**Hand-over after the visit: six-legged (Stewart) motion platform for instruments**

The customer runs an indoor test lab for cameras, antennas and optics. They need to shake, tilt and track these instruments in all six axes, repeatably. No people ride on it. We expect to build 60 a year.

**Load:** 150 kg, with its centre of gravity up to 450 mm above the top and within 50 mm of the middle.

**Motion from mid-height, one axis at a time:**
- ±55 mm along each axis and ±18° about each axis
- 400 mm/s and 100°/s anywhere in that range
- 0.3 g in a straight line

**Room:**
- Floor area 1600 x 1450 mm at most.
- Top face no higher than 650 mm when fully down, 800 mm when fully up.
- The moving top stays inside an 800 mm circle wherever it moves along one axis, because other cameras look past it.
- 260 kg at most without load.

**Connections:**
- Single-phase 230 V, 2.1 kW for the whole machine.
- Only mains, USB and stop-switch leads may leave it. There is no floor space for anything beside it.
- The floor takes M12 anchors. Instruments come on adapter plates that the lab drills to suit, held by M8 screws.
- Clean, dry room; IP20.

**Safety:**
- The lab's stop switch has two opening contacts, with a reset button beside it. Either contact must take the drive off all six axes within 50 ms. Motion may return only after a fresh press of reset.
- If power fails, the load may sink, but no faster than 50 mm/s. It need not hold its position.

The designer's answer:

**What the legs have to do**

The top has to reach ±55 mm and ±18°, so I look for the pose that asks most of a leg. With the joints placed as below, ±55 mm of heave takes the legs from 659 to 738 mm. Pitching ±18° takes them from 659 to 749 mm. Pitch therefore sets the stroke: 90 mm needed, 100 mm chosen, from 654 to 754 mm.

Speed follows from the same geometry. Heaving at 400 mm/s near the top of the range needs 0.755 x 400 = 302 mm/s at the leg. At 18° of tilt the worst leg acts on a 180 mm arm, so 100°/s (1.745 rad/s) needs 314 mm/s.

With the top level, load and top frame weigh about 170 kg. Each leg carries 170 x 9.81 / (6 x 0.72) = 386 N. A high load under full acceleration is far worse. My estimate is up to 2.4 kN on one leg, still to be tested.

**A small top on a wide triangle**

The lower joints stand in pairs at three corners, 162 mm apart. The upper joints sit in pairs 104 mm apart, on a radius of 228 mm. A top with joints at 280 mm would resist tipping better. It would also need about 280/228 x 90 = 111 mm of stroke for the same pitch. Moved 55 mm off centre, it would sweep about 2 x (301 + 52 + 55) = 816 mm and leave the 800 mm circle.

The small top has a price. With some legs fully in and others fully out, it nears a pose where it could tip over by itself. The controllers keep it short of that. Behind them, steel buffers under the two outer corners of each pad stop the upper joint at 28.3°.

**One slim leg, six times**

Each leg is a ball screw with its motor in line. A motor beside the screw would shorten the leg, but it adds a belt and makes the leg 90 + 80 = 170 mm wide.

The motor is an 80 mm servo giving 2.39 N m at 3000 rpm. An 8 mm lead gives 400 mm/s and 2π x 2.39 x 0.9 / 0.008 = 1690 N, or twice that for short peaks. A 5 mm lead stops at 250 mm/s, which is too slow. A 10 mm lead drops the force to 1350 N for speed that nobody asked for.

A keyed bellows coupling for 15 N m passes the 4.8 N m peak. Two angular-contact bearings locate the screw. A PTFE band and a lined bush guide the 35 mm chromed rod. Polyurethane buffers end the stroke, the upper one after 2 mm of free way.

**Joints that also hold the torque**

Ball-jointed rod ends swivel about 15° each way, but the upper joint turns from -40° to +28° about its shaft. Ball joints at both ends would also let the rod spin with its screw. Cardans at both ends cover the angles and hold the rod, so it needs no key.

Three of a leg's four cardan axes run on 12 mm journals in needle cups. On the fourth, the rod's eye tilts on an 8 mm pin in two plain bushes. At the 3380 N peak, each lower pin end takes 1690 N at 5.8 mm from the cross. That is 9.8 N m, or 58 MPa. The upper shaft sees 144 MPa at its 15 mm neck.

The leg hangs in a 3 mm steel channel whose flanges end in two ears round the lower cross. A tie bar joins the ears into a yoke, so neither has to take a side load alone.

**A base that bolts together**

A single welded frame 1.4 m wide would need its bearing seats machined after welding. I weld only the three corners, each a 10 mm foot with a folded inner cheek and a nose plate. The lower needle cups sit in separate 10 mm plates, reamed in one jig and lined up by a piloted tie between them. So welding cannot pull a seat out of round. Flat bars, rails and a folded centre frame join the corners with M6 screws.

**Drives inside the triangle**

Nothing may stand beside the machine, so the electronics ride on the base. One box for all six legs would be about 3 x 0.29 = 0.87 m wide, and at the height of its lid the legs of one side leave less than 0.75 m. Each side gets its own box for two legs, with its own mains inlet.

Two legs at rated force and full speed deliver 2 x 1690 x 0.4 = 1350 W. With losses that is about 1.7 kW, hence a 48 V, 1800 W supply in each box. Three at full output would draw over 5.4 kW where 2.1 kW is allowed, so the controllers add up their output over the bus and slow all six legs together at 1.8 kW. Lifting at 0.3 g and 400 mm/s needs 0.87 x 1.7 / 1.35 = 1.1 kW of that. The braking resistor is screwed to the outer beam, which serves as its heat sink.

The stop loop is the only supply of the relay coils, and it runs through all three boxes. Each relay holds itself in, so closing the loop does not restart anything.

A controller both steers its two legs and guards them, so a faulty one could drive them into a corner buffer unchecked. Each drive board must therefore send its encoder's reading to all three controllers, and each controller must hold a relay contact shut in both channels of the loop. Any one of them can then open it and stop all six legs. Neither is in the model yet: there a controller drops only its own relays, and a drive board's link cable ends at its own controller. Both must be added before release.

Two cables per leg, 9 and 6 mm, leave the motor on its inner side, arch over and hang in spiral wrap to the box's rear glands. None runs to the top.

**Processes at 60 machines a year**

- **Plate and sheet:** S235 for structure and DC01 for covers, laser-cut, folded and powder-coated. No piece needs a press tool. Holes close to a bend are drilled after folding.
- **Joints:** the lower cross is milled from 42CrMo4. Its pins are hardened and ground 100Cr6. The upper shaft is case-hardened 16MnCr5.
- **Leg tube:** an aluminium extrusion with four screw ports, 6 x 60 x 0.202 = 73 m a year, sawn and bored.
- **Bought:** motors, ball screws, couplings, bearings, supplies, fans and connectors.

**Assembly and service**

The welded corners come first, then beams, centre frame, trays, boxes, cables and covers. Each leg is built on the bench and pushed in from outside on to its inner bearing plate, and the outer plate follows. A folded housing closes each corner over two legs, and the rails and front aprons follow. The top frame then hangs over the base while the dowels of one leg after the other are led into the pads and the leg is screwed fast from below.

Changing a leg means freeing it from the top and taking off two aprons, two rails and one corner housing. The lower cardans and ball nuts have grease points. The upper bearings are sealed.

**Check against the brief**

| Target | Verdict |
|---|---|
| ±55 mm | Met: surge -79/+66, sway ±70, heave -62/+76 mm |
| ±18° | Met about all three axes without brakes, legs between 659 and 749 mm. To be checked with them: in legs 44 mm longer, the most that the height allows, pitch would take 96 of the 100 mm stroke |
| 400 mm/s, 100°/s | Met for speed alone: 314 mm/s needed, 400 available at up to 1690 N a leg, as long as all six together stay under the 1.8 kW cap. Not shown where a high load asks for more force, as in the next row |
| 150 kg, 450 mm up; 0.3 g | To be tested: 2.4 kN estimated, above the 1690 N rating but inside the 3380 N peak, which the drives give only up to 0.15 m/s. Before the test, each leg's force, speed and motor heating must be worked out together over the whole range; if they fall short, motors or supplies must grow |
| Floor area | Met: 1423 x 1276 mm |
| Height | Met without brakes: 586 mm down, 724 mm up. To be checked with them: legs over 44 mm longer would hold the lowered top above 650 mm |
| 800 mm circle | Met: 602 mm when centred, 711 mm with the top 55 mm off centre, 2 x (301 + 79) = 760 mm at the end of the longest surge |
| 260 kg | Met: 232 kg without brakes, which leaves 28 / 6 = 4.7 kg a leg for them |
| 230 V, 2.1 kW | To be tested: lifting at 0.3 g and 400 mm/s takes 0.87 kW at the load, but three supplies could draw over 5.4 kW, so the controllers cap their total output at 1.8 kW, about 1.8 / 0.9 = 2.0 kW from the mains |
| Leads | Met: three mains leads, USB and stop |
| IP20 | Met: box vents are 6 mm holes, and sockets fill the larger openings |
| Anchors, M8 screws | Met: four 14 mm holes a foot, four M8 threads a pad |
| Repeatable motion | Not shown: the brief names no tolerance, so the lab must be asked for one, and the play of ball nuts and joints added up against it |
| Stop in 50 ms, fresh reset | To be tested; relays should drop within 20 ms |
| Sinking below 50 mm/s | Not met: shorted motor windings should hold a leg to 10 to 40 mm/s, still to be tested, but low down the top then sinks at up to 40 / 0.67 = 60 mm/s. The brakes below must cure it, and cutting the power at full speed under 150 kg must prove it before release |

**Weak spots that must still be mended**

There are no brakes, because the brief lets the load sink. A high load that is stopped while tilted does not sink level. It creeps over and settles at about 24° on two corner buffers, so that room must stay free and the machine should be parked before it is switched off. That could crush someone reaching in after a stop, so before release each motor needs a spring-applied brake that closes when the relays drop or the mains fails. Its torque is still to be worked out, it makes motor and leg longer and heavier, as only 5 mm are free behind the motor, and the model that follows doesn't have it yet.

The corner buffers are made for creep and stall. A hit at full speed would bend the upper joint's eye. How early the controllers must open the stop loop to prevent it is still to be worked out, and a false command to two legs at full speed must prove it before release.

design.py (build123d, millimetres) builds the pieces and their assembly, and ends with product, the parts list, where each made piece names the folder of its shop programs. Its other words: bodies: what moves as one, the first standing still; joins: how the copies of a body hold; joints: a tree, each at 0 in the pose drawn; stops: copies that meet at the end of a range; loops: pins that close a linkage; couples: gears, screws, belts and cables; cables: drawn only; order: each copy with the way it comes from, and how far; show: about six seconds of the product at work; carries: the load of its use; yearly: how many are made in a year; spec: the ratings, loads, sizes and flows of such a product; drives: what moves each axis; tools: tool points with their payload. Part 1 of 4:

FILE: design.py
"""Six-axis Stewart motion platform: 150 kg, six ball-screw legs between cardan joints, three driver boxes."""
import math
from itertools import product as pairs

from build123d import *


# ---------------------------------------------------------------- layout
# Sizes are those of the front side's right half; the rest follows by mirroring and by turns of 120 degrees.
TURNS = (0, 120, 240)
HANDS = (1, -1)
CORNER_ANGLE = -30  # a base corner and a top beam lie in this direction
PIVOT = Vector(507, -386, 94)  # centre of the lower cardan
EYE = Vector(52, -222, 629)  # centre of the upper cardan
CROSS_ANGLE = 80  # between the lower cardan's axes, which keeps the shroud's web nearly upright
LEG_SHORTEST, STROKE = 654, 100
OVERTRAVEL = 2  # free way beyond the stroke, before the upper buffer is met
LEG = (EYE - PIVOT).length
OUT = LEG - LEG_SHORTEST  # how far the rods stand out
CLEAR = {3: 3.4, 4: 4.5, 5: 5.5, 6: 6.6, 8: 9}  # clearance holes
PITCH = {3: 0.5, 4: 0.7, 5: 0.8, 6: 1, 8: 1.25, 10: 1.5}
SINK = {3: 6.8, 4: 9.2, 5: 11.4, 6: 13.6}  # countersinks for ISO 10642
LEAD_IN = 0.5
PRESS = 0.03  # interference of the pins, on the diameter
OVERSIZE = 0.05  # wrapped bushes come to size as they are pressed in
SLIP = 0.05  # clearance of spigots, on the diameter
END_PLAY = 0.05  # a side, along each cardan axis

# ---------------------------------------------------------------- cardan bearings
NEEDLE_BORE, NEEDLE_D, NEEDLE_W, NEEDLE_DEPTH = 12, 16, 10, 8.3  # closed-end drawn cup BK1210 in the lower cardans
SEALED_W = 14  # sealed drawn cup HK1214-2RS in the upper ones
STEEL_SEAT, ALLOY_SEAT = 15.98, 15.97  # the cups' seats: 16 N6 in steel, 16 R6 in aluminium
DOWEL_D, DOWEL_L, DOWEL_SLIP = 5, 12, 5.1  # ISO 2338, and the hole that its free end slides into
NIPPLE_D, NIPPLE_THREAD_L = 6, 5  # grease nipples M6
THRUST_D, THRUST_T = 22, 1  # thrust washer
SHIM_D, SHIM_T = 18, 0.5  # DIN 988, chosen from 0.1 to 1 to set the end play
THRUST_GAP = SHIM_T + THRUST_T + END_PLAY
RING_SLOT_R, RING_SLOT_W, RING_SLOT_ARC = 13, 4, 146  # two arcs round each lower pivot

# ---------------------------------------------------------------- base
PLATE = 4  # cheeks, rails, aprons, top beams and wings; also their inner bend radius
FOOT_T, FOOT_Y, FOOT_X, FOOT_BACK, FOOT_ROUND = 10, -463, (424, 626), -285, 15
ANCHOR_D, ANCHORS = 14, ((445, -446), (611, -446))  # for M12 floor anchors
CHEEK_SPAN = 80  # over a leg's two cheeks
OUTER_Y, INNER_Y = PIVOT.Y - CHEEK_SPAN / 2, PIVOT.Y + CHEEK_SPAN / 2
CHEEK_BLUE_T = 4
CHEEK_GAP = CHEEK_SPAN / 2 - PLATE - CHEEK_BLUE_T - NEEDLE_W  # from the pivot to a bearing plate
HEAD_AT, HEAD_R, HEAD_SLOPE = (502, 99), 27, 43  # the cheeks' round head, and the lean of its front edge
CHEEK_SCREWS = ((502, 118.5), (539, 81.5), (528, 40))
CHEEK_TIE_D, CHEEK_PILOT_D = 22, 10  # between the bearing plates, on their lowest screw
CHEEK_DOWEL, CHEEK_PROUD = (550, 58), 3  # dowel and pilot stand so far into the blue spacer
NOSE_R, NOSE_Z, NOSE_BEND_X = 720, (19, 65), 578
NOSE_SCREWS = tuple(pairs((-43, 43), (28, 54)))
NOSE_PLATE = (116, 53, 8)
SPACER_AT, SPACER_D, SPACER_THREAD_L = (420, 44), 30, 18  # the stay between two cheeks
RAIL_Z = (33, 82)
RAIL_X = (198, 420)
RAIL_SCREWS = ((309, 45), (391, 61))  # rail to corner housing
BEAM_SCREWS = tuple(pairs((254,), (45, 69)))
APRON_SCREWS = tuple(pairs((213,), (45, 69)))
INNER_SCREWS = tuple(pairs((250, 335), (44, 66)))
BEAM_H, BEAM_T, OUTER_BEAM_X, INNER_BEAM_X = 45, 20, 272, 346  # flat bars under the trays
DECK_T = 5
DECK_Z = RAIL_Z[1] - DECK_T
OUTER_BEAM_Y, INNER_BEAM_Y = OUTER_Y + BEAM_T / 2, INNER_Y - PLATE - BEAM_T / 2
TRAY_SCREWS = ((110, OUTER_BEAM_Y), (218, INNER_BEAM_Y))
FRAME_SCREWS = ((272, INNER_BEAM_Y), (296, INNER_BEAM_Y))
APRON_Y, APRON_X, APRON_END = -502, 150, 230
APRON_WINDOW_X, APRON_WINDOW = 104, (34, 10)
APRON_HOLE_Z, APRON_HOLE_D = 51, 9
BRIDGE_R, BRIDGE_X = 453, 258  # the centre frame's cross heads: outer edge, and start on the inner beam
SPOKE_W, SPOKE_FLANGE, SPOKE_DEPTH = 120, (235, 385), 45
JUNCTION_D, JUNCTION_H = 40, 15  # joins the three boxes' bus cables
POSTS, POST_H = tuple(pairs((290, 359), (-29, 29))), 20  # cable posts on each spoke

# ---------------------------------------------------------------- leg, along its axis from the lower cardan
SECTION, SECTION_R = 90, 4
SHROUD_T, SHROUD_Z = 3, (50, 553)
SHROUD_GAP = 0.5  # all round the actuator and under the strap's tabs, for the coat and the brake's scatter
SHROUD_IN = SECTION / 2 + SHROUD_GAP
SHROUD_OUT = SHROUD_IN + SHROUD_T
STRAP_IN = SHROUD_OUT + SHROUD_GAP
SHROUD_SHIM = (76, 16)  # fills that gap under each pair of screws
STRAP_THREAD_L, CAP_THREAD_L = 12, 11  # of those screws
EAR_R, EAR_SCREW, EAR_LOBE = 26, 25, 9
EAR_PLATE_R = 22
EAR_GAP = SHROUD_IN - NEEDLE_W  # from the pivot to an ear's bearing plate
EAR_TIE_D, EAR_TIE_COLLAR, EAR_TIE_ROUND = 10, (16, 3), 2  # between those plates, on their upper screws; its waist passes the cheeks' heads
EAR_PILOT_D, EAR_PILOT_PLAY, EAR_PILOT_L, EAR_THREAD_L = 10, 0.2, 9.5, 11  # the tie's ends in the plates
EAR_CENTRE_D, CENTRE_ANGLE = 7, 60  # the mouths of its threads, which take the lathe's centre
SLOT_ROWS, SLOT_COUNT, SLOT_PITCH, SLOT_W = (124, 376), 4, 31.5, 9
SLOT_FLANGE, SLOT_WEB = 10, 30  # where the corner slots begin
SHROUD_SCREW_X, STRAP_SCREW_Z, CAP_SCREW_Z = 30, 294, 533
STRAP_T, STRAP_Z, STRAP_X, STRAP_LEAN = 2, (280, 312), (-57, 41), 30
GUARD_T, GUARD_X, GUARD_W, GUARD_Z, GUARD_DEPTH = 1.5, -62, 76, (76, 103, 200), 18  # motor cover
GUARD_SCREW_Y, GUARD_SCREW_Z = 30, 70
END_PLATE_W, END_PLATE_Z, END_COVER_T = SECTION - 1, (54, 60), 1.5
BRACKET_T, BRACKET_W, BRACKET_HOLE_D = 3, 78, 50  # carries the motor cover
CLAMP_Z, CLAMP = 228, (12, 46, 10)  # the saddle that holds the leg's two cables
CROSS_T, CROSS_FACE = 24, 22
CROSS_ARMS = (CHEEK_GAP - THRUST_GAP, EAR_GAP - THRUST_GAP)
LONG_PIN, SHORT_PIN, SHORT_PIN_START = 60, 36.5, 7.1  # the short pins stop on the long one
PIN_BORE, PIN_EDGE = 4, 0.3  # their grease way and chamfer

MOTOR_W, MOTOR_Z, MOTOR_FLANGE = 80, (68, 220), 8  # 80 mm servo frame
MOTOR_TUBE, MOTOR_TUBE_L = (10, 1.5), MOTOR_Z[1] - MOTOR_FLANGE - END_PLATE_Z[1] - BRACKET_T  # on two long flange screws
MOTOR_PILOT, MOTOR_PCD, MOTOR_SHAFT, MOTOR_SHAFT_L = 70, 90, 19, 35  # its standard face
ROTOR_D, ROTOR_Z = 42, (-115, -25)
POWER_SOCKET, ENCODER_SOCKET, SOCKET_X = (13, 176), (-13, 134), -50  # across and along the leg
HOUSING_Z, COUPLING_ROOM = (MOTOR_Z[1], 315), (54, 68)
MOTOR_THREAD_L, TIE_THREAD_L, RETAINER_THREAD_L, CLAMP_THREAD_L = 15, 13, 12, 10  # in the housing
COUPLING_D, COUPLING_Z, HUB_L, CLAMP_OFFSET = 49, (229, 277), 16, 17
MOTOR_KEY, SCREW_KEY, KEY_PLAY = (6, 25, 3.5), (3, 12, 1.8), 0.2  # DIN 6885 A: width, length and depth in the shaft; room over its back
MOTOR_KEY_Z, SCREW_KEY_Z = 239, 270  # their middles
KEY_Z, BREATHER_D, BREATHER_PITCH, BREATHER_L = COUPLING_Z[1] - HUB_L / 2, 10, 1, 8  # the breather shuts the hole for the coupling's hexagon key
VENT_PCD, VENT_HOLE_D, PISTON_VENT_Y, PISTON_VENT_D = 41, 4, 22, 5.2  # the air's way past bearings and carrier
BEARING_BORE, BEARING_D, BEARING_W, BEARING_SHOULDER = 12, 32, 10, 27  # 7201 angular contact
SHOULDER_Z = 313  # the screw's shoulder on the bearing pair
BEARING_SEAT_L = HOUSING_Z[1] - SHOULDER_Z + 2 * BEARING_W
RETAINER_T, RETAINER_PCD, RETAINER_BORE = 6, 44, 18
RETAINER_GAP = 0.3  # under its flange, so that its nose clamps the outer rings
SCREW_D, SCREW_LEAD, SCREW_L, JOURNAL_L, SCREW_END_D, DRIVE_L, TIP_L = 16, 8, 222, 34, 10, 17, 9
NUT_D, NUT_L, NUT_FLANGE_D, NUT_FLANGE_T, NUT_PCD = 28, 45, 48, 10, 38  # DIN 69051 flanged nut
LOCK_NUT_D, LOCK_NUT_T = 22, 8
TUBE_BORE, TUBE_WALL, TUBE_Z = 56, 6, (HOUSING_Z[1], 517)  # bore and walls
TIE, TIE_L = 26, 260  # tie screws, from the leg's axis both ways
CAP_Z, SPIGOT_D, SPIGOT_L = (TUBE_Z[1], 557), TUBE_BORE - SLIP, 4
BUSH_D, BUSH_L, CAP_BORE = 39, 30, 37  # wrapped rod bush
BUFFER_SEAT, BUFFER_GRIP = 3, 0.8  # depth of a buffer's seat, and its interference there on the diameter
# The buffers give 1070 N/mm below and 1110 above. An overrun at 400 mm/s, with 13 J in rotor and load and the motor pushing on with 3380 N, squeezes
# them by 9.6 mm (with the load's weight) and 8.8 mm, to 10.2 and 9.7 kN; they then fill 48% and 73% of their room, and the coupling takes 13 N m.
LOWER_BUFFER, UPPER_BUFFER = (38, 24, 28), (50, 40, 30 - OVERTRAVEL)  # outside, bore and length, of polyurethane tube, 95 Shore A
BUFFER_PLATE_D, BUFFER_PLATE_T = 52, 5  # under the nut's flange
NUT_Z = HOUSING_Z[1] + RETAINER_T + LOWER_BUFFER[2] + BUFFER_PLATE_T  # the nut's face when the leg is shortest
GREASE_Z, GREASE_PLUG_L = NUT_Z + NUT_FLANGE_T / 2, 6  # the port in the tube faces the nut's nipple there
CARRIER_D, CARRIER_BORE, CARRIER_L = 55, 18, 40
CARRIER_HEAD, CARRIER_NECK_D = 22, 34.8  # the upper buffer lands on the head, round the neck
GUIDE_L, GUIDE_T, GUIDE_GAP = 15, 1.5, 3  # split guide band
GUIDE_SEAT_D, GUIDE_Z = TUBE_BORE - 2 * GUIDE_T - 0.1, (3.4, 18.6)  # its groove
ROD_D, ROD_BORE, ROD_L = 35, 25, 171
ROD_FLATS, ROD_FLATS_L = 32, 6  # for a spanner, on the end that stays outside the wiper
ROD_GROUND = ROD_D - SLIP  # leaves room for the chrome
ROD_THREAD, FINE, ROD_SPIGOT, ROD_THREAD_L, ROD_RELIEF_D = 27, 1.5, 18, 21, 27.4  # M27 x 1.5
TIP_BUSH_L = 6
WIPER_D, WIPER_T, WIPER_COVER_T = 45, 5, 1.5
WIPER_FREE_T, WIPER_LIP_D = 6, 34.4
ADAPTER_AF, ADAPTER_HEX, ADAPTER_L, ADAPTER_TOP_D, ADAPTER_THREAD_L = 36, 17, 33, 28, 24
EYE_D, EYE_W, EYE_WINDOW, EYE_NECK_D, EYE_SHANK, EYE_L, EYE_THREAD_L = 42, 14, 30, 22, 20, 66, 36
JAM_NUT = (30, 10)  # ISO 4035 M20 x 1.5
EYE_PIN, EYE_PIN_L, EYE_BUSH_D, EYE_BUSH_L, EYE_BUSH_FLANGE = 7.98, 38, 10, 9.5, (15, 1)  # the pin is 8 f7, as its bushes ask
EYE_PIN_STOP, EYE_DRIFT_D = -18, 4  # the pin's hole ends in a step, with a way for the drift behind it
BALL_D, BALL_FLATS, SHAFT_NECK_D, SHAFT_COLLAR_D = 27, 22, 15, 18
BLOCK_GAP, BLOCK_T, BLOCK_W, BLOCK_ROUND = 32, 16, 38, 17  # pivot blocks, from the eye along the shaft
BLOCK_FLANGE, BLOCK_SCREW = (59, 9), 24.5
BLOCK_DOWEL, BLOCK_DOWEL_DEPTH = 10, 7
BLOCK_SEAT_L, BLOCK_BORE = 14.5, 12.5  # the bearing stops on a lip at the outer face
STUD_D, STUD_L, STUD_WASHER = 10, 14, (30, 2.5)
STUD_COLLAR = 2  # centres the keeper washer

# ---------------------------------------------------------------- top frame
TOP_Z, NEUTRAL_Z, PAD_T = 681, 648.6, 8
PAD_MID_Z = TOP_Z - PAD_T - PLATE  # underside of spacer, wings and beam flanges
PAD_LOW_Z = PAD_MID_Z - PAD_T
PAD_X, PAD_Y, PAD_EDGE_R = 112, (-275, -110), 176
WEB_R, WEB_L, WEB_Z, WEB_FLANGES = 182, 154, 607, (32, 26)
TRIANGLE_SIDE, TRIANGLE_PITCH, TRIANGLE_Z = 36, 49, 641
WING_X, WING_IN, WING_Y, WING_Z, GUSSET_Y = 117, 90, (-277, -162), (650, 609), (-197, -176)
STRIPE_X, STRIPE_DEPTH = 96, 4
WING_SCREWS = ((99, -215), (99, -177))
WEB_SCREWS = ((161, -66), (161, -47))  # outward and sideways on the beam
SLEEVES, SLEEVE_L, SLEEVE_D, SLEEVE_BORE = ((99, -263), (99, -245)), 15.5, (17.5, 13), CLEAR[6]
# The controllers keep the top short of its singular pose, and the steel corner buffers back them up: the rod adapter's cone lies down flat on one.
# It bears with 2.5 kN under the load alone and 9 kN with two legs stalled at their peak, which bends the eye's shank (34 HRC, yield 900 MPa) with 530 MPa.
LOBE_D, LOBE_H, LOBE_WAIST = 22, 19, 5  # the corner buffer under each pair of sleeves
LOBE_LAND, LOBE_THREAD_L = 3.5, 11  # its land begins so far before its middle, after a bevel that clears the jam nut
PIVOT_STOP = 28.3  # the upper cardan's angle there
PAYLOAD_HOLES = ((66, -254), (45, -135))  # M8

# ---------------------------------------------------------------- driver boxes and cover
SHEET, FLOOR_T = 2, 3
BOX_X, BOX_Y, BOX_Z = 143, (-486, -150), (96, 180)  # over the side walls
BOX_MID_Z = sum(BOX_Z) / 2
BOX_LIP, LID_BACK = 3, -92
BOX_FLANGE, BOX_END_FLANGE, END_FLANGE_EAR = 14.5, 20, 3
BOX_FEET = ((104, -468), (60, -163))
BOX_FOOT_H = BOX_Z[0] - FLOOR_T - RAIL_Z[1]
PANEL_SCREW_X, PANEL_SCREW_Z = (8, 131.5), (104.5, 171.5)
EDGE_X = BOX_X - 8.5  # line of the screws in floor and lid
FLOOR_SCREW_Y, LID_SCREW_Y, COVER_SCREW_Y = (-450, -200), -472, (-193, -99)
WALL_UNIT_SCREWS = tuple(pairs((-444, -408), (134, 168)))
EARTH_AT, TIE_MOUNTS = (-362, 168), ((-472, 143), (-219, 168))
EARTH_STUDS = {"mains": (60, 120), "signal": (-45, 160), "lid": (115, -250), "rear": (-108, 125), "floor": (-80, -400), "tray": (-65, -397)}  # flush and painted over
EARTH_BAR_AT, EARTH_BAR, EARTH_BAR_FOOT, EARTH_BAR_STUD = (62, -447), (86, 8, 10), (114, 2), 50  # on two studs in the floor
EARTH_WAYS = ("signal", "mains", "floor", "tray", "0 V", "left wall", "rear", "inlet", "supply", "filter", "lid", "right wall")  # one conductor each
EARTH_PITCH, EARTH_WAY_Z, EARTH_WAY_D = 7, 4.5, 3.4
VENT_AT, VENT_PITCH, VENT_D = (-266, 138), 11, 6
SWITCH_AT, SWITCH_CUT = (33, 149), (28.5, 22)
INLET_AT, INLET_CUT, INLET_SCREW = (79, 149), (27.5, 20), 20  # IEC 60320 C14
BOARD_T, BOARD_Z, BOARD_HOLE, BOARD_INSET = 1.6, 111, 3.2, 5
CONTROLLER, CONTROLLER_AT = (116, 80), (-64, -443.5)
DRIVE, DRIVES_AT = (120, 100), ((-68, -347), (-68, -240))
DRIVE_PLUGS = {"motor": (12, 41), "supply": (-36, 41), "encoder": (-23, -44), "link": (30, -44), "earth": (-52, 0)}
CONTROLLER_PLUGS = {"brake": (41, 2), "fan": (-23, 33), "blower": (-34, 33), "link 1": (-8, 33), "link 2": (14, 33), "supply": (37, 34), "bus": (34, -26)}
XT60_POLE = 3.6  # from the middle of the supply and resistor plugs
PORT_X = {"stop": -115, "usb": -99.5, "address": -87, "bus": -65}
PORT_CUT = {"stop": (11, 13), "usb": (13, 12), "address": (8, 10), "bus": (33, 15)}  # plug of a latching Micro-Fit 2 x 3, USB-B, DIP switch, two RJ45
STOP_PEG, BUS_PEGS, MOTOR_PEGS = (2.8, 3), (14.2, 3.1, 3.25), (8, -2.3, 3)  # the sockets' locating pegs: half their span, setback and diameter
SUPPLY, SUPPLY_AT, SUPPLY_SCREWS = (127, 250, 41), (64, -295), tuple(pairs((-25, 25), (-75, 75)))
SUPPLY_STEP, SUPPLY_PITCH, SUPPLY_TERMINAL_Z = 20, 9.5, 30  # its row of terminals
WALL_UNIT, FILTER_H, BLOWER_H = (46, 44), 28, 12
RESISTOR, RESISTOR_BODY_L, RESISTOR_SCREW, RESISTOR_LEAD = (165, 40, 20), 130, 75, (12, 6)  # on the outer beam's back
RESISTOR_AT, RESISTOR_FLANGE = (100, DECK_Z - BEAM_H / 2), 2
GROMMET_AT, GROMMET, GROMMET_HEAD, GROMMET_BARB, TRAY_HOLE_D = (-23, -400), (12, 9.5), (14.5, 1.6), (0.4, 3), 20  # its leads' way into the box
FAN_W, FAN_T, FAN_PITCH, FAN_SCREW = 60, 15, 50, (5.5, 13)
GLAND_X, GLAND_Z, GLAND_D = (56, 91), 160, 16  # power and encoder, M16 x 1.5
BUS_GLAND, BUS_CABLE, BUS_Z = (-73, 128), 6, 169.5
COVER_Z, COVER_X, COVER_Y, COVER_DROP, COVER_SLOPE = 212, 152, -309, 28, 48
COVER_POST = COVER_Z - SHEET - BOX_Z[1] - SHEET
COVER_SLOT_Y, COVER_SLOT_PITCH, COVER_SLOTS = -187, 12, 10
COVER_LEG_Y, COVER_LEG_Z, COVER_LEG_SCREW, COVER_ARCH_R = (-190, -162), 133, (-176, 143), 30  # each side reaches down to the box's wall, in front of an arch over the cables
SIDE_STANDOFF = (7.1, COVER_X - BOX_X)  # self-clinching, M4
COVER_VENT_PITCH, COVER_VENT_D = 16, 12
WRAP_D, WRAP_T, WRAP_PITCH, WRAP_SIDE = 23, 1.2, 22, -28
WRAP_PATH = ((376, 262), (397, 205), (395, 160), (362, 130), (320, 139), (280, 157), (225, GLAND_Z), (190, GLAND_Z), (160, GLAND_Z))  # outward, up
POWER_CABLE, ENCODER_CABLE = 9, 6
ARCH_R, ARCH_SIDE = (33, 45), -41  # the cables' arches from the leg into the wrap
TIE_R, TIE_BAND, MOUNT, MOUNT_SLOT = 170, (3.6, 1.2), (16, 10, 7.5), (5, 4.5)  # cable ties and their mounts

LOW = (Align.CENTER, Align.CENTER, Align.MIN)
HIGH = (Align.CENTER, Align.CENTER, Align.MAX)
X, Y, Z, ORIGIN = Vector(1, 0, 0), Vector(0, 1, 0), Vector(0, 0, 1), Vector()
RADIAL, ACROSS = X.rotate(Axis.Z, CORNER_ANGLE), Y.rotate(Axis.Z, CORNER_ANGLE)
CORNER = Location(Plane(RADIAL * NOSE_R, RADIAL, Z))  # the corner pieces' own frame, under the middle of the nose


# ================================================================ sketch and sheet-metal features
def cos(degrees):
    return math.cos(math.radians(degrees))


def sin(degrees):
    return math.sin(math.radians(degrees))


def tan(degrees):
    return math.tan(math.radians(degrees))


def both(points):
    """Points and their mirror images in x."""
    return [(hand * p[0], *p[1:]) for p in points for hand in HANDS]


def symmetric(*corners):
    """A whole outline from its right half."""
    return [*corners, *[(-c[0], *c[1:]) for c in reversed(corners) if c[0]]]


def x_at(radius, y):
    """Where a line square to the corner's direction, at this radius, crosses y."""
    return (radius - y * RADIAL.Y) / RADIAL.X


def on_corner(radius, across):
    return tuple(RADIAL * radius + ACROSS * across)[:2]


def square(offset):
    return list(pairs((-offset, offset), repeat=2))


def honeycomb(pitch, rings):
    return [(pitch * (i + j / 2), pitch * sin(60) * j) for i, j in pairs(range(-rings, rings + 1), repeat=2) if abs(i + j) <= rings]


class Outline(BaseSketchObject):
    """A polygon through (x, y) corners; (x, y, r) rounds that corner."""

    def __init__(self, *corners, mode=Mode.ADD):
        points = [Vector(c[0], c[1]) for c in corners]
        ends = []
        for k, (p, c) in enumerate(zip(points, corners)):
            back, on = (points[k - 1] - p).normalized(), (points[(k + 1) % len(points)] - p).normalized()
            r, half = c[2] if len(c) > 2 else 0, back.get_angle(on) / 2
            ends.append((p + back * r / tan(half), p + (back + on).normalized() * (r / sin(half) - r), p + on * r / tan(half)) if r else (p, None, p))
        edges = []
        for before, (start, middle, end) in zip([ends[-1], *ends], ends):
            if (start - before[2]).length > 1e-6:
                edges.append(Edge.make_line(before[2], start))
            if middle is not None:
                edges.append(Edge.make_three_point_arc(start, middle, end))
        face = Face(Wire(edges))
        super().__init__(face if face.normal_at().Z > 0 else -face, 0, None, mode)


class Strip(Outline):
    """Bent sheet seen on edge: one face runs through the points, the metal lies to its left, and bends have this inner radius."""

    def __init__(self, *points, thickness, radius, mode=Mode.ADD):
        path = [Vector(*p) for p in points]
        lefts = [Z.cross(b - a).normalized() for a, b in zip(path, path[1:])]
        near, far = [], []
        for p, a, b in zip(path, [lefts[0], *lefts], [*lefts, lefts[-1]]):
            q, turn = p + (a + b) * thickness / (1 + a.dot(b)), a.cross(b).Z
            radii = (0, 0) if abs(turn) < 1e-9 else (radius + thickness, radius) if turn > 0 else (radius, radius + thickness)
            near.append((p.X, p.Y, radii[0]))
            far.append((q.X, q.Y, radii[1]))
        super().__init__(*near, *reversed(far), mode=mode)


def holes(points, d):
    with Locations(*points):
        Circle(d / 2, mode=Mode.SUBTRACT)


def ring_slots(at, turn):
    """Two arcs that leave a cap on two bridges over a pivot."""
    with Locations(at):
        for start in (turn, turn + 180):
            arc = Edge.make_circle(RING_SLOT_R, start_angle=start - RING_SLOT_ARC / 2, end_angle=start + RING_SLOT_ARC / 2)
            SlotArc(arc, RING_SLOT_W, mode=Mode.SUBTRACT)


def bend(plane, a, b, angle, thickness, radius):
    """Bends the edge a-b of a sheet that lies on the plane, left of that edge; a positive angle folds up.
    Gives the plane that the flange lies on: x runs from b to a, y away from the bend."""
    a, b = plane.from_local_coords(a), plane.from_local_coords(b)
    up = plane.z_dir * thickness
    hinge = Axis(a + plane.z_dir * (thickness + radius if angle > 0 else -radius), (a - b) * angle)
    add(Solid.revolve(Face(Wire.make_polygon([a, b, b + up, a + up])), abs(angle), hinge))
    turned = lambda v: v.rotate(Axis(ORIGIN, hinge.direction), abs(angle))
    return Plane(hinge.position + turned(b - hinge.position), a - b, turned(plane.z_dir))


def turn(*profile, mode=Mode.ADD):
    """Revolves a profile of (diameter, z) about the z axis."""
    with BuildSketch(Plane.XZ) as section:
        Outline(*[(p[0] / 2, *p[1:]) for p in profile])
    revolve(section.sketch, Axis.Z, mode=mode)


def blind_hole(d, depth, drill=None):
    """A hole down from the present locations, with the point of its drill; a tapped one is drilled three pitches deeper."""
    drill, deeper = (drill, 3 * (d - drill)) if drill else (d, 0)
    floor = -depth - deeper
    corners = [(0, 0), (d / 2, 0), (d / 2, -depth), *([(drill / 2, -depth), (drill / 2, floor)] if deeper else []), (0, floor - drill / 2 / tan(59))]
    add(Solid.revolve(Face(Wire.make_polygon([(r, 0, z) for r, z in corners])), 360, Axis.Z), mode=Mode.SUBTRACT)


def tapped_hole(d, depth):
    blind_hole(d, depth, drill=d - PITCH[d])


def seat(d, depth):
    """A bore down from the present locations, with a lead-in."""
    Cylinder(d / 2, depth, align=HIGH, mode=Mode.SUBTRACT)
    Cone(d / 2, d / 2 + LEAD_IN, LEAD_IN, align=HIGH, mode=Mode.SUBTRACT)


def facing(at, way):
    return Location(Plane(at, z_dir=way))


def upright(y):
    """The plane at y in which cheeks and rails are drawn by x and z; it faces outward."""
    return Plane((0, y, 0), X, -Y)


def in_corner(plane):
    return Plane(CORNER.inverse() * plane.location)


def about(*origin):
    """The plane in which a flat piece is drawn in the machine's sizes, round an origin of its own."""
    return Plane.XY.shift_origin((-origin[0], -origin[1], 0))


# ================================================================ base
def head_front(z):
    """The point at height z on the cheeks' sloping front edge."""
    return (HEAD_AT[0] + (HEAD_R - (z - HEAD_AT[1]) * sin(HEAD_SLOPE)) / cos(HEAD_SLOPE), z)


HEAD_TANGENT = head_front(HEAD_AT[1] + HEAD_R * sin(HEAD_SLOPE))
PIVOT_XZ = (PIVOT.X, PIVOT.Z)


def cheek_head():
    with Locations(HEAD_AT):
        Circle(HEAD_R)


def make_foot():
    with BuildPart() as foot:
        half = [(FOOT_X[0], FOOT_BACK), (FOOT_X[0], FOOT_Y), (FOOT_X[1], FOOT_Y)]
        local = lambda p: (Vector(*p).dot(RADIAL) - NOSE_R, Vector(*p).dot(ACROSS))
        with BuildSketch():
            Outline(*[(*local(p), FOOT_ROUND) for p in half], *[(local(p)[0], -local(p)[1], FOOT_ROUND) for p in reversed(half)])
            holes([(local(p)[0], hand * local(p)[1]) for p in ANCHORS for hand in HANDS], ANCHOR_D)
        extrude(amount=FOOT_T)
    return foot.part


def make_corner_housing():
    """The nose and the two outer cheeks, in one bent plate."""
    low, high = NOSE_Z
    with BuildPart() as housing:
        with BuildSketch(in_corner(upright(OUTER_Y + PLATE))):
            Outline((NOSE_BEND_X, low), (NOSE_BEND_X, high), head_front(high), HEAD_TANGENT, HEAD_AT, (484, 82), (486, high + 1, 5), (432, high + 1, 30),
                    (375, 76, 30), (296, 76, 4), (296, 35, 4), (345, 35, 30), (428, 21, 2), (430, FOOT_T), (NOSE_BEND_X - 6, FOOT_T), (NOSE_BEND_X - 6, low))
            cheek_head()
            ring_slots(PIVOT_XZ, -20)
            holes([*CHEEK_SCREWS, *RAIL_SCREWS], CLEAR[6])
            holes([SPACER_AT], CLEAR[8])
        extrude(amount=PLATE)
        with BuildSketch(in_corner(Plane.XY.offset(low))):
            Strip((NOSE_BEND_X, OUTER_Y), (x_at(NOSE_R, OUTER_Y), OUTER_Y), on_corner(NOSE_R, 0), thickness=PLATE, radius=PLATE)
        extrude(amount=high - low)
        mirror(about=Plane.XZ)
        with Locations(*[facing((0, y, z), X) for y, z in NOSE_SCREWS]):
            Hole(CLEAR[6] / 2, PLATE)
    return housing.part


def make_inner_cheek():
    """Both inner cheeks and inner rails of a corner, in one plate bent to a V."""
    apex = INNER_Y / tan(CORNER_ANGLE)
    start, tail = apex - 12, INNER_SCREWS[0][0] - 12
    with BuildPart() as cheek:
        with BuildSketch(in_corner(upright(INNER_Y))):
            Outline((start, FOOT_T), (start, NOSE_Z[1]), head_front(NOSE_Z[1]), HEAD_TANGENT, HEAD_AT, (484, 82), (505, 46, 8), (455, 46, 10), (436, 64, 20),
                    (400, DECK_Z, 30), (tail, DECK_Z), (tail, RAIL_Z[0], 3), (395, RAIL_Z[0], 20), (428, 24, 3), (432, FOOT_T))
            cheek_head()
            ring_slots(PIVOT_XZ, -20)
            holes([*CHEEK_SCREWS, *INNER_SCREWS], CLEAR[6])
            holes([SPACER_AT], CLEAR[8])
        extrude(amount=PLATE)
        mirror(about=Plane.XZ)
        ends = CORNER.inverse() * Pos(start, INNER_Y), CORNER.inverse() * Pos(apex, INNER_Y)
        end, tip = (tuple(e.position)[:2] for e in ends)
        with BuildSketch(Plane.XY.offset(FOOT_T)):
            Strip((end[0], -end[1]), tip, end, thickness=PLATE, radius=PLATE)
        extrude(amount=NOSE_Z[1] - FOOT_T)
    return cheek.part


def make_nose_plate():
    width, height, thickness = NOSE_PLATE
    with BuildPart() as plate:
        with BuildSketch():
            Outline(*symmetric((width / 2, 0), (width / 2, height, 4)))
            holes([(y, z - FOOT_T) for y, z in NOSE_SCREWS], 6)
        extrude(amount=thickness)
    return plate.part


def cheek_layer(thickness, bore, screw, pilot, dowel):
    with BuildPart() as layer:
        with BuildSketch(about(*PIVOT_XZ)):
            Outline(HEAD_AT, (514, 76), (517, 29, 9), (540, 29, 9), (567, 52, 6), (567, head_height(567)), HEAD_TANGENT)
            cheek_head()
            holes([PIVOT_XZ], bore)
            holes(CHEEK_SCREWS[:2], screw)
            holes(CHEEK_SCREWS[2:], pilot)
            holes([CHEEK_DOWEL], dowel)
        extrude(amount=thickness / 2, both=True)
    return layer.part


def head_height(x):
    return HEAD_AT[1] + (HEAD_R - (x - HEAD_AT[0]) * cos(HEAD_SLOPE)) / sin(HEAD_SLOPE)


def bearing_layer(screw):
    with BuildPart() as plate:
        add(cheek_layer(NEEDLE_W, STEEL_SEAT, screw, CHEEK_PILOT_D, DOWEL_D - PRESS))
        with Locations(*[facing(Z * side * NEEDLE_W / 2, Z * side) for side in HANDS]):
            seat(STEEL_SEAT, NEEDLE_W)
    return plate.part


def make_cheek_bearing_plate():
    """On the outer cheek, with tapped holes."""
    return bearing_layer(6)


def make_inner_bearing_plate():
    """Screwed to the inner cheek from the leg's side; countersunk on both faces, it serves either hand."""
    with BuildPart() as plate:
        add(bearing_layer(CLEAR[6]))
        with Locations(*[facing((x - PIVOT.X, z - PIVOT.Z, side * NEEDLE_W / 2), Z * side) for x, z in CHEEK_SCREWS[:2] for side in HANDS]):
            CounterSinkHole(CLEAR[6] / 2, SINK[6] / 2, NEEDLE_W / 2, counter_sink_angle=90)
    return plate.part


def make_cheek_spacer():
    return cheek_layer(CHEEK_BLUE_T, NEEDLE_BORE + 2, CLEAR[6], CHEEK_PILOT_D + 0.4, DOWEL_D + 0.4)


def make_cheek_stay():
    d, half, c = SPACER_D, CHEEK_SPAN / 2 - PLATE, LEAD_IN
    with BuildPart() as stay:
        turn((0, -half), (d - 2 * c, -half), (d, c - half), (d, half - c), (d - 2 * c, half), (0, half))
        with Locations(facing(Z * half, Z), facing(-Z * half, -Z)):
            tapped_hole(8, SPACER_THREAD_L)
    return stay.part


def make_cheek_tie():
    """Its pilots keep the two bearing plates in line; one screw draws it up with both cheeks."""
    c, pilot, end = LEAD_IN, CHEEK_PILOT_D - SLIP, CHEEK_GAP + NEEDLE_W + CHEEK_PROUD
    half = [(CHEEK_TIE_D, CHEEK_GAP - c), (CHEEK_TIE_D - 2 * c, CHEEK_GAP), (pilot, CHEEK_GAP), (pilot, end - c), (pilot - 2 * c, end), (CLEAR[6], end)]
    with BuildPart() as tie:
        turn(*[(d, -z) for d, z in reversed(half)], *half)
    return tie.part


def make_side_rail():
    (start, tip), (low, high) = RAIL_X, RAIL_Z
    with BuildPart() as rail:
        with BuildSketch(about(start, low)):
            Outline((start, low, 2), (352, low, 30), (400, 49, 20), (tip + 6, 66, 3), (352, high - 2, 30), (276, high), (start, high, 2))
            holes([*RAIL_SCREWS, *BEAM_SCREWS, *APRON_SCREWS], CLEAR[6])
        extrude(amount=PLATE / 2, both=True)
    return rail.part


def deck_beam(reach, side_screws, top_screws):
    """A flat bar on edge; its top is y = 0."""
    with BuildPart() as beam:
        with BuildSketch(about(0, DECK_Z)):
            with Locations((0, DECK_Z - BEAM_H / 2)):
                Rectangle(2 * reach, BEAM_H)
            holes(side_screws, 6)
        extrude(amount=BEAM_T / 2, both=True)
        with Locations(*[facing((x, 0, 0), Y) for x, _ in both(top_screws)]):
            tapped_hole(6, 13)
    return beam.part


RESISTOR_SCREWS = [(RESISTOR_AT[0] + hand * RESISTOR_SCREW, RESISTOR_AT[1]) for hand in HANDS]


def make_outer_beam():
    return deck_beam(OUTER_BEAM_X, [*both([*BEAM_SCREWS, *APRON_SCREWS]), *RESISTOR_SCREWS], TRAY_SCREWS[:1])


def make_inner_beam():
    return deck_beam(INNER_BEAM_X, both(INNER_SCREWS), [TRAY_SCREWS[1], *FRAME_SCREWS])


APRON_BACK = OUTER_Y - 2 * PLATE  # outer face of the apron's ends
APRON_KNEE = APRON_X + (APRON_BACK - APRON_Y) / tan(60)
BRIDGE_Y = INNER_Y - PLATE - BEAM_T  # where the centre frame ends on the inner beam


def make_apron():
    low, high = RAIL_Z
    with BuildPart() as apron:
        with BuildSketch(about(0, APRON_Y)):
            half = [(APRON_X, APRON_Y), (APRON_KNEE, APRON_BACK), (APRON_END, APRON_BACK)]
            Strip(*[(-x, y) for x, y in reversed(half)], *half, thickness=PLATE, radius=PLATE)
        extrude(amount=high - low)
        with BuildSketch(upright(0).shift_origin((0, 0, -low))):
            with Locations(*both([(APRON_WINDOW_X, high - PLATE - APRON_WINDOW[1] / 2)])):
                RectangleRounded(*APRON_WINDOW, 1.5)
            with Locations((0, APRON_HOLE_Z)):
                Circle(APRON_HOLE_D / 2)
            with Locations(*both(APRON_SCREWS)):
                Circle(CLEAR[6] / 2)
        extrude(amount=APRON_Y - OUTER_Y, mode=Mode.SUBTRACT)
    return apron.part


def make_driver_tray():
    """Carries a box; two tabs, folded down, back the apron."""
    gap, tab, relief = 0.5, APRON_WINDOW[0] / 2 - 2, DECK_T
    front = APRON_Y + PLATE + gap
    root = front + 2 * DECK_T
    corner = APRON_X - (PLATE + gap) * tan(30)
    plane = about(0, OUTER_Y)
    with BuildPart() as tray:
        with BuildSketch(plane):
            Outline(*symmetric((corner, front, PLATE), (corner + (OUTER_Y - front) / tan(60), OUTER_Y), (x_at(BRIDGE_R, OUTER_Y), OUTER_Y), (x_at(BRIDGE_R, BRIDGE_Y - gap), BRIDGE_Y - gap),
                               (BRIDGE_X - gap, BRIDGE_Y - gap), (BRIDGE_X - gap, INNER_Y + 16, 5), (125, INNER_Y + 16, 20), (125, -235, 20), (75, -152, 10)))
            for x, _ in both([(APRON_WINDOW_X, 0)]):
                Outline((x - tab - relief, front), (x + tab + relief, front), (x + tab + relief, root + relief, relief / 2), (x + tab, root + relief, relief / 2), (x + tab, root),
                        (x - tab, root), (x - tab, root + relief, relief / 2), (x - tab - relief, root + relief, relief / 2), mode=Mode.SUBTRACT)
            with Locations((0, -265)):
                RectangleRounded(110, 90, 15, mode=Mode.SUBTRACT)  # air for the box's floor
            holes(both(TRAY_SCREWS), CLEAR[6])
            holes(both(BOX_FEET), 5)
            holes([GROMMET_AT], TRAY_HOLE_D)
            holes([EARTH_STUDS["tray"]], 4)
        extrude(amount=DECK_T)
        for x, _ in both([(APRON_WINDOW_X, 0)]):
            with BuildSketch(bend(plane, (x - tab, root), (x + tab, root), -90, DECK_T, DECK_T)):
                Outline((0, 0), (2 * tab, 0), (2 * tab, 22, 3), (0, 22, 3))
            extrude(amount=DECK_T)
    return tray.part


def make_centre_frame():
    """Three channel spokes, each with a cross head that joins two inner beams."""
    flat = SPOKE_W / 2 - 2 * DECK_T
    neck = Vector(BRIDGE_X, INNER_Y).dot(RADIAL)
    head = [(Vector(*p).dot(RADIAL), Vector(*p).dot(ACROSS)) for p in ((BRIDGE_X, INNER_Y), (BRIDGE_X, BRIDGE_Y), (x_at(BRIDGE_R, BRIDGE_Y), BRIDGE_Y))]
    spoke = [(flat / tan(60), -flat, 40), (neck, -flat, 4), *head]
    spoke += [(p[0], -p[1], *p[2:]) for p in reversed(spoke[1:])]
    planes = [Plane.XY.rotated((0, 0, CORNER_ANGLE + angle)) for angle in TURNS]
    spread = lambda points: [(*tuple(plane.from_local_coords(p[:2]))[:2], *p[2:]) for plane in planes for p in points]
    with BuildPart() as frame:
        with BuildSketch():
            Outline(*spread(spoke))
            holes(spread([(Vector(*p).dot(RADIAL), hand * Vector(*p).dot(ACROSS)) for p in FRAME_SCREWS for hand in HANDS]), CLEAR[6])
            holes([(0, 0), *spread(POSTS)], 5)
        extrude(amount=DECK_T)
        length, depth = SPOKE_FLANGE[1] - SPOKE_FLANGE[0], SPOKE_DEPTH - 2 * DECK_T
        for plane, hand in pairs(planes, HANDS):
            a, b = [(r, -hand * flat) for r in SPOKE_FLANGE][::hand]
            with BuildSketch(bend(plane, a, b, -90, DECK_T, DECK_T)):
                Outline((0, 0), (length, 0), (length, depth, 8), (0, depth, 8))
            extrude(amount=DECK_T)
    return frame.part


# ================================================================ lower cardan
CROSS_WAY = X.rotate(Axis.Z, CROSS_ANGLE)


def make_lower_cross():
    """One pin runs through along x; two short ones stand in the longer arms. Grease goes in at its middle and through the pins to the four cups."""
    ends = [(way * arm + Z.cross(way) * side * CROSS_FACE / 2) * sign for sign in HANDS for way, arm in zip((X, CROSS_WAY), CROSS_ARMS) for side in (-1, 1)]
    with BuildPart() as cross:
        with BuildSketch():
            Outline(*[(p.X, p.Y, 1) for p in ends])
        extrude(amount=CROSS_T / 2, both=True)
        for axis, arm in zip((X, CROSS_WAY), CROSS_ARMS):
            with Locations(Location(Plane(ORIGIN, Z, axis))):
                Cylinder((NEEDLE_BORE - PRESS) / 2, 2 * arm, mode=Mode.SUBTRACT)
            with Locations(*[Location(Plane(axis * sign * arm, Z, axis * sign)) for sign in HANDS]):
                seat(NEEDLE_BORE - PRESS, 1)
        Hole(NIPPLE_D / 2)
    return cross.part


def hollow_pin(length):
    """The needles' raceway, with a grease way along it."""
    d, c = NEEDLE_BORE, PIN_EDGE
    with BuildPart() as pin:
        turn((PIN_BORE, 0), (d - 2 * c, 0), (d, c), (d, length - c), (d - 2 * c, length), (PIN_BORE, length))
    return pin.part


def make_long_cross_pin():
    with BuildPart() as pin:
        add(hollow_pin(LONG_PIN))
        with Locations((0, 0, LONG_PIN / 2)):
            Cylinder(PIN_BORE / 2, 2 * NEEDLE_BORE, rotation=(90, 0, 0), mode=Mode.SUBTRACT)
    return pin.part


def make_short_cross_pin():
    return hollow_pin(SHORT_PIN)


def make_ear_bearing_plate():
    with BuildPart() as plate:
        with BuildSketch():
            Circle(EAR_PLATE_R)
            SlotCenterToCenter(2 * EAR_SCREW, 2 * EAR_LOBE, rotation=90)
            fillet([v for v in vertices() if abs(abs(v.X) - EAR_LOBE) < 0.01 and abs(v.Y) < EAR_SCREW - 1], 4)
            holes([(0, -EAR_SCREW)], 6)
            holes([(0, EAR_SCREW)], EAR_PILOT_D)
        extrude(amount=NEEDLE_W / 2, both=True)
        with Locations((0, 0, NEEDLE_W / 2)):
            seat(ALLOY_SEAT, NEEDLE_W)
    return plate.part

def make_ear_tie():
    """Closes the ears to a yoke: each upper screw clamps its ear and bearing plate against a collar."""
    c, pilot, end = LEAD_IN, EAR_PILOT_D - EAR_PILOT_PLAY, EAR_GAP + EAR_PILOT_L
    collar, back = EAR_TIE_COLLAR[0], EAR_GAP - EAR_TIE_COLLAR[1]
    half = [(EAR_TIE_D, back, EAR_TIE_ROUND), (collar, back), (collar, EAR_GAP), (pilot, EAR_GAP), (pilot, end - c), (pilot - 2 * c, end),
            (EAR_CENTRE_D, end), (0, end - EAR_CENTRE_D / 2 / tan(CENTRE_ANGLE / 2))]
    with BuildPart() as tie:
        turn(*[(d, -z, *r) for d, z, *r in reversed(half)], *half)
        with Locations(facing(Z * end, Z), facing(-Z * end, -Z)):
            tapped_hole(6, EAR_THREAD_L)
    return tie.part


# ================================================================ leg: x points to the shroud's web, y through the ears, z along the rod
SHROUD_SCREWS = tuple(pairs((-SHROUD_SCREW_X, SHROUD_SCREW_X), (STRAP_SCREW_Z, CAP_SCREW_Z)))
MOTOR_SCREWS = square(MOTOR_PCD / 2 * cos(45))
END_SCREWS = MOTOR_SCREWS[::3]
VENTS = square(VENT_PCD / 2 * cos(45))
NUT_SCREWS = square(NUT_PCD / 2 * cos(45))
RETAINER_SCREWS = [(RETAINER_PCD / 2 * cos(a), RETAINER_PCD / 2 * sin(a)) for a in range(0, 360, 90)]


def make_shroud():
    """The channel that carries the actuator; its flanges end in the cardan's ears."""
    low, high = SHROUD_Z
    edge, flat = -SECTION / 2, SECTION / 2 - SHROUD_T
    with BuildPart() as shroud:
        with BuildSketch(Plane.XY.offset(low)):
            Strip((edge, -SHROUD_OUT), (SHROUD_OUT, -SHROUD_OUT), (SHROUD_OUT, SHROUD_OUT), (edge, SHROUD_OUT), thickness=SHROUD_T, radius=SHROUD_T)
        extrude(amount=high - low)
        with BuildSketch(Plane.XZ.offset(SHROUD_IN), Plane.XZ.offset(-SHROUD_OUT)):
            Outline((edge, low), (-EAR_R * cos(20), -EAR_R * sin(20)), (0, 0), (EAR_R, 0), (EAR_R + 2, 30, 15), (flat - 1, low))
            Circle(EAR_R)
            with Locations((0, -EAR_SCREW)):
                Circle(EAR_LOBE)
        extrude(amount=SHROUD_T)
        with BuildSketch(Plane.XZ):
            with Locations(*SHROUD_SCREWS, (0, -EAR_SCREW), (0, EAR_SCREW)):
                Circle(CLEAR[6] / 2)
            for start in (0, 180):
                SlotArc(Edge.make_circle(RING_SLOT_R, start_angle=start - RING_SLOT_ARC / 2, end_angle=start + RING_SLOT_ARC / 2), RING_SLOT_W)
        extrude(amount=SHROUD_OUT, both=True, mode=Mode.SUBTRACT)
        for hand in HANDS:  # cooling slots round both corners
            with Locations(*[(SLOT_FLANGE, hand * (SLOT_WEB + SHROUD_OUT / 2), z + k * SLOT_PITCH) for z in SLOT_ROWS for k in range(SLOT_COUNT)]):
                Box(SHROUD_OUT, SHROUD_OUT, SLOT_W, align=(Align.MIN, Align.CENTER, Align.CENTER), mode=Mode.SUBTRACT)
    return shroud.part


def make_cable_strap():
    """Bridges the shroud's open side over the cables' arch."""
    low, high = STRAP_Z
    slope = Vector(-sin(STRAP_LEAN), 0, cos(STRAP_LEAN))
    length, half = (high - low) / cos(STRAP_LEAN), STRAP_IN - STRAP_T
    web = Plane((STRAP_X[0], 0, low), slope, Vector(cos(STRAP_LEAN), 0, sin(STRAP_LEAN)))
    with BuildPart() as strap:
        with BuildSketch(web):
            Outline((0, -half), (length, -half), (length, half), (0, half))
        extrude(amount=STRAP_T)
        for hand in HANDS:
            a, b = [(0, -hand * half), (length, -hand * half)][::hand]
            tab = bend(web, a, b, 90, STRAP_T, STRAP_T)
            y = tab.origin.Y
            root = [web.origin + web.z_dir * 2 * STRAP_T + slope * s + Y * y for s in (0, length)]
            corners = [(root[0], 0), (Vector(STRAP_X[1], y, root[0].Z), 5), (Vector(STRAP_X[1], y, root[1].Z), 5), (root[1], 0)]
            with BuildSketch(tab):
                Outline(*[(*tuple(tab.to_local_coords(p))[:2], r) for p, r in corners])
                holes([tuple(tab.to_local_coords(Vector(x, y, STRAP_SCREW_Z)))[:2] for x in (-SHROUD_SCREW_X, SHROUD_SCREW_X)], CLEAR[6])
            extrude(amount=STRAP_T)
    return strap.part


def make_shroud_shim():
    """Chosen from 0.2 to 0.7 thick to fill the coated gap, so that the screws clamp the flange without bending it."""
    with BuildPart() as shim:
        with BuildSketch():
            RectangleRounded(*SHROUD_SHIM, 2)
            holes(both([(SHROUD_SCREW_X, 0)]), CLEAR[6])
        extrude(amount=SHROUD_GAP)
    return shim.part


def make_motor_cover():
    """Shields the motor's sockets on the leg's open side."""
    foot, knee, top = GUARD_Z
    flat, start = GUARD_W / 2 - 2 * GUARD_T, knee + 4
    web = Plane((GUARD_X, 0, 0), Z, X)
    depth = GUARD_DEPTH - 2 * GUARD_T
    with BuildPart() as cover:
        with BuildSketch(Plane.XZ):
            seat_x = -END_PLATE_W / 2 - GUARD_T
            Strip((GUARD_X, top), (GUARD_X, knee), (seat_x, foot), (seat_x, END_PLATE_Z[1] + 2), thickness=GUARD_T, radius=GUARD_T)
        extrude(amount=flat, both=True)
        with Locations(*[facing((seat_x, hand * GUARD_SCREW_Y, GUARD_SCREW_Z), -X) for hand in HANDS]):
            Hole(CLEAR[3] / 2, GUARD_T)
        for hand in HANDS:
            a, b = [(start, -hand * flat), (top, -hand * flat)][::hand]
            side = bend(web, a, b, 90, GUARD_T, GUARD_T)
            with BuildSketch(side):
                Outline((0, 0), (top - start, 0), (top - start, depth, 3), (0, depth, 3))
                with Locations(*[(side.to_local_coords(Vector(0, 0, top - 14 - 10 * k)).X, depth / 2 + 0.5) for k in range(5)]):
                    SlotOverall(11, 3, rotation=90 + hand * 45, mode=Mode.SUBTRACT)
            extrude(amount=GUARD_T)
    return cover.part


def section_plate(thickness, bore):
    with BuildPart() as plate:
        with BuildSketch():
            RectangleRounded(SECTION, SECTION, SECTION_R)
            Circle(bore / 2, mode=Mode.SUBTRACT)
            holes(square(TIE), CLEAR[6])
        extrude(amount=thickness)
    return plate.part


def make_wiper_plate():
    return section_plate(WIPER_T, WIPER_D)


def make_wiper_retainer():
    return section_plate(WIPER_COVER_T, ROD_D + 4)


def end_plate(thickness):
    with BuildPart() as plate:
        with BuildSketch():
            RectangleRounded(END_PLATE_W, END_PLATE_W, SECTION_R)
            holes(END_SCREWS, CLEAR[6])
        extrude(amount=thickness)
    return plate.part


def make_bottom_plate():
    return end_plate(END_PLATE_Z[1] - END_PLATE_Z[0])


def make_bottom_cover():
    return end_plate(END_COVER_T)


def make_cover_bracket():
    """Lies on the bottom plate; the motor cover is screwed to its upturned edge."""
    half, root, start = BRACKET_W / 2, 2 * BRACKET_T - END_PLATE_W / 2, END_PLATE_Z[1] + 2 * BRACKET_T
    with BuildPart() as bracket:
        with BuildSketch():
            Outline((root, -half), (half, -half, SECTION_R), (half, half, SECTION_R), (root, half))
            Circle(BRACKET_HOLE_D / 2, mode=Mode.SUBTRACT)
            holes(END_SCREWS, CLEAR[6])
        extrude(amount=BRACKET_T)
        with BuildSketch(bend(Plane.XY, (root, half), (root, -half), 90, BRACKET_T, BRACKET_T)):
            Outline((0, 0), (BRACKET_W, 0), (BRACKET_W, GUARD_Z[0] - start, 2), (0, GUARD_Z[0] - start, 2))
            holes([(half + hand * GUARD_SCREW_Y, GUARD_SCREW_Z - start) for hand in HANDS], 3)
        extrude(amount=BRACKET_T)
    return bracket.part


def make_motor_spacer():
    d, wall = MOTOR_TUBE
    return ring(d, d - 2 * wall, MOTOR_TUBE_L)


def shroud_threads(z, depth):
    with Locations(*[facing((x, hand * SECTION / 2, z), Y * hand) for x in (-SHROUD_SCREW_X, SHROUD_SCREW_X) for hand in HANDS]):
        tapped_hole(6, depth)


def make_bearing_housing():
    """Motor below, coupling inside, the screw's bearing pair above."""
    low, high = HOUSING_Z
    with BuildPart() as housing:
        with BuildSketch():
            RectangleRounded(SECTION, SECTION, SECTION_R)
        extrude(amount=high - low)
        Hole(BEARING_SHOULDER / 2)
        with Locations(facing(ORIGIN, -Z)):
            seat(MOTOR_PILOT, SPIGOT_L)
            Cylinder(COUPLING_ROOM[0] / 2, COUPLING_ROOM[1], align=HIGH, mode=Mode.SUBTRACT)
            with Locations(*MOTOR_SCREWS):
                tapped_hole(6, MOTOR_THREAD_L)
        with Locations((0, 0, high - low)):
            seat(BEARING_D, BEARING_SEAT_L)
            with Locations(*square(TIE)):
                tapped_hole(6, TIE_THREAD_L)
            with Locations(*RETAINER_SCREWS):
                tapped_hole(4, RETAINER_THREAD_L)
            with Locations(*VENTS):
                Hole(VENT_HOLE_D / 2, high - low - COUPLING_ROOM[1])
        shroud_threads(STRAP_SCREW_Z - low, STRAP_THREAD_L)
        with Locations(facing((-SECTION / 2, 0, CLAMP_Z - low), -X)):
            tapped_hole(4, CLAMP_THREAD_L)
        with Locations(facing((-SECTION / 2, -CLAMP_OFFSET, KEY_Z - low), -X)):
            Cylinder((BREATHER_D - BREATHER_PITCH) / 2, SECTION / 2, align=HIGH, mode=Mode.SUBTRACT)
            Cylinder(BREATHER_D / 2, BREATHER_L + 2 * BREATHER_PITCH, align=HIGH, mode=Mode.SUBTRACT)
    return housing.part


def tube_section(bore):
    """An extrusion: square skin, round barrel and four screw ports between them."""
    with BuildSketch() as section:
        RectangleRounded(SECTION, SECTION, SECTION_R)
        with BuildSketch(mode=Mode.SUBTRACT) as voids:
            Rectangle(SECTION - 2 * TUBE_WALL, SECTION - 2 * TUBE_WALL)
            Circle(TUBE_BORE / 2 + TUBE_WALL - 1, mode=Mode.SUBTRACT)
            for angle in (45, -45):
                Rectangle(2 * SECTION, CLEAR[6] + 2 * TUBE_WALL - 2, rotation=angle, mode=Mode.SUBTRACT)
            fillet(voids.vertices(), 1.5)
        Circle(bore / 2, mode=Mode.SUBTRACT)
        holes(square(TIE), 7)
    return section.sketch


def make_outer_tube():
    length = TUBE_Z[1] - TUBE_Z[0]
    with BuildPart() as tube:
        extrude(tube_section(TUBE_BORE), amount=length)
        with Locations(facing(ORIGIN, -Z), Pos(0, 0, length)):
            seat(TUBE_BORE, 1)
        with Locations(facing((-SECTION / 2, 0, GREASE_Z - TUBE_Z[0]), -X)):
            Cylinder((BREATHER_D - BREATHER_PITCH) / 2, SECTION / 2, align=HIGH, mode=Mode.SUBTRACT)
            Cylinder(BREATHER_D / 2, TUBE_WALL + 2 * BREATHER_PITCH, align=HIGH, mode=Mode.SUBTRACT)
    return tube.part


def make_front_cap():
    length = CAP_Z[1] - CAP_Z[0]
    with BuildPart() as cap:
        with BuildSketch():
            RectangleRounded(SECTION, SECTION, SECTION_R)
            holes(square(TIE), CLEAR[6])
        extrude(amount=length)
        turn((0, 0), (0, -SPIGOT_L), (SPIGOT_D - 2 * LEAD_IN, -SPIGOT_L), (SPIGOT_D, LEAD_IN - SPIGOT_L), (SPIGOT_D, 0))
        Hole(CAP_BORE / 2)
        with Locations(facing((0, 0, -SPIGOT_L), -Z)):
            seat(UPPER_BUFFER[0] - BUFFER_GRIP, BUFFER_SEAT)
            with Locations((0, 0, -BUFFER_SEAT)):
                seat(BUSH_D, SPIGOT_L - BUFFER_SEAT + BUSH_L)
        shroud_threads(CAP_SCREW_Z - CAP_Z[0], CAP_THREAD_L)
    return cap.part


def make_bearing_retainer():
    """Clamps the outer rings, centres the tube and stops the lower buffer."""
    d, nose, c = SPIGOT_D, SHOULDER_Z - HOUSING_Z[1], LEAD_IN
    with BuildPart() as retainer:
        turn((BEARING_SHOULDER, nose), (BEARING_D - SLIP - 2 * c, nose), (BEARING_D - SLIP, nose + c), (BEARING_D - SLIP, RETAINER_GAP), (d, RETAINER_GAP), (d, RETAINER_T - c), (d - 2 * c, RETAINER_T),
             (RETAINER_BORE, RETAINER_T), (RETAINER_BORE, 0), (BEARING_SHOULDER, 0))
        with Locations(*[(x, y, RETAINER_T) for x, y in RETAINER_SCREWS]):
            CounterSinkHole(CLEAR[4] / 2, SINK[4] / 2, counter_sink_angle=90)
        with Locations(*VENTS):
            Hole(VENT_HOLE_D / 2)
    return retainer.part


def ring(outside, bore, thickness):
    with BuildPart() as part:
        Cylinder(outside / 2, thickness, align=LOW)
        Hole(bore / 2)
    return part.part


def make_buffer_plate():
    """Sinks the heads of the nut's screws and carries the lower buffer round its collar."""
    d, t, c, collar = BUFFER_PLATE_D, BUFFER_PLATE_T, LEAD_IN, LOWER_BUFFER[1] + BUFFER_GRIP
    with BuildPart() as plate:
        turn((RETAINER_BORE, 0), (d, 0), (d, t - c), (d - 2 * c, t), (collar, t), (collar, t + BUFFER_SEAT - c), (collar - 2 * c, t + BUFFER_SEAT), (RETAINER_BORE, t + BUFFER_SEAT))
        with Locations(*[(x, y, t) for x, y in NUT_SCREWS]):
            CounterSinkHole(CLEAR[5] / 2, SINK[5] / 2, counter_sink_angle=90)
    return plate.part


def make_lower_buffer():
    return ring(*LOWER_BUFFER)


def make_upper_buffer():
    return ring(*UPPER_BUFFER)


RELIEF_W, RELIEF_DEPTH = 3, 1.1  # run-out of the threads of 1.5 mm pitch


def stud_profile(d, shoulder, length, way=1):
    """A threaded stud from its shoulder to its end: relief, thread and lead-in."""
    root = d - 2 * RELIEF_DEPTH
    return [(root, shoulder), (root, shoulder + way * RELIEF_W), (d, shoulder + way * RELIEF_W), (d, shoulder + way * (length - RELIEF_DEPTH)), (root, shoulder + way * length)]


def make_nut_carrier():
    """Joins the ball nut to the rod and carries the guide band."""
    c, bore, depth = LEAD_IN, CARRIER_BORE, NUT_L - NUT_FLANGE_T + 1
    with BuildPart() as carrier:
        turn((NUT_D + SLIP + 2 * c, 0), (CARRIER_D - 2 * c, 0), (CARRIER_D, c), (CARRIER_D, GUIDE_Z[0]), (GUIDE_SEAT_D, GUIDE_Z[0]), (GUIDE_SEAT_D, GUIDE_Z[1]), (CARRIER_D, GUIDE_Z[1]),
             (CARRIER_D, CARRIER_HEAD - c), (CARRIER_D - 2 * c, CARRIER_HEAD), (CARRIER_NECK_D, CARRIER_HEAD, 1), (CARRIER_NECK_D, CARRIER_L - c), (CARRIER_NECK_D - 2 * c, CARRIER_L),
             *stud_profile(ROD_THREAD, CARRIER_L, ROD_SPIGOT), (bore, CARRIER_L + ROD_SPIGOT), (bore, depth), (NUT_D + SLIP, depth), (NUT_D + SLIP, c))
        with Locations(facing(ORIGIN, -Z)):
            with Locations(*NUT_SCREWS):
                tapped_hole(5, 12)
        with Locations(*[(0, hand * PISTON_VENT_Y) for hand in HANDS]):
            Hole(PISTON_VENT_D / 2)
    return carrier.part
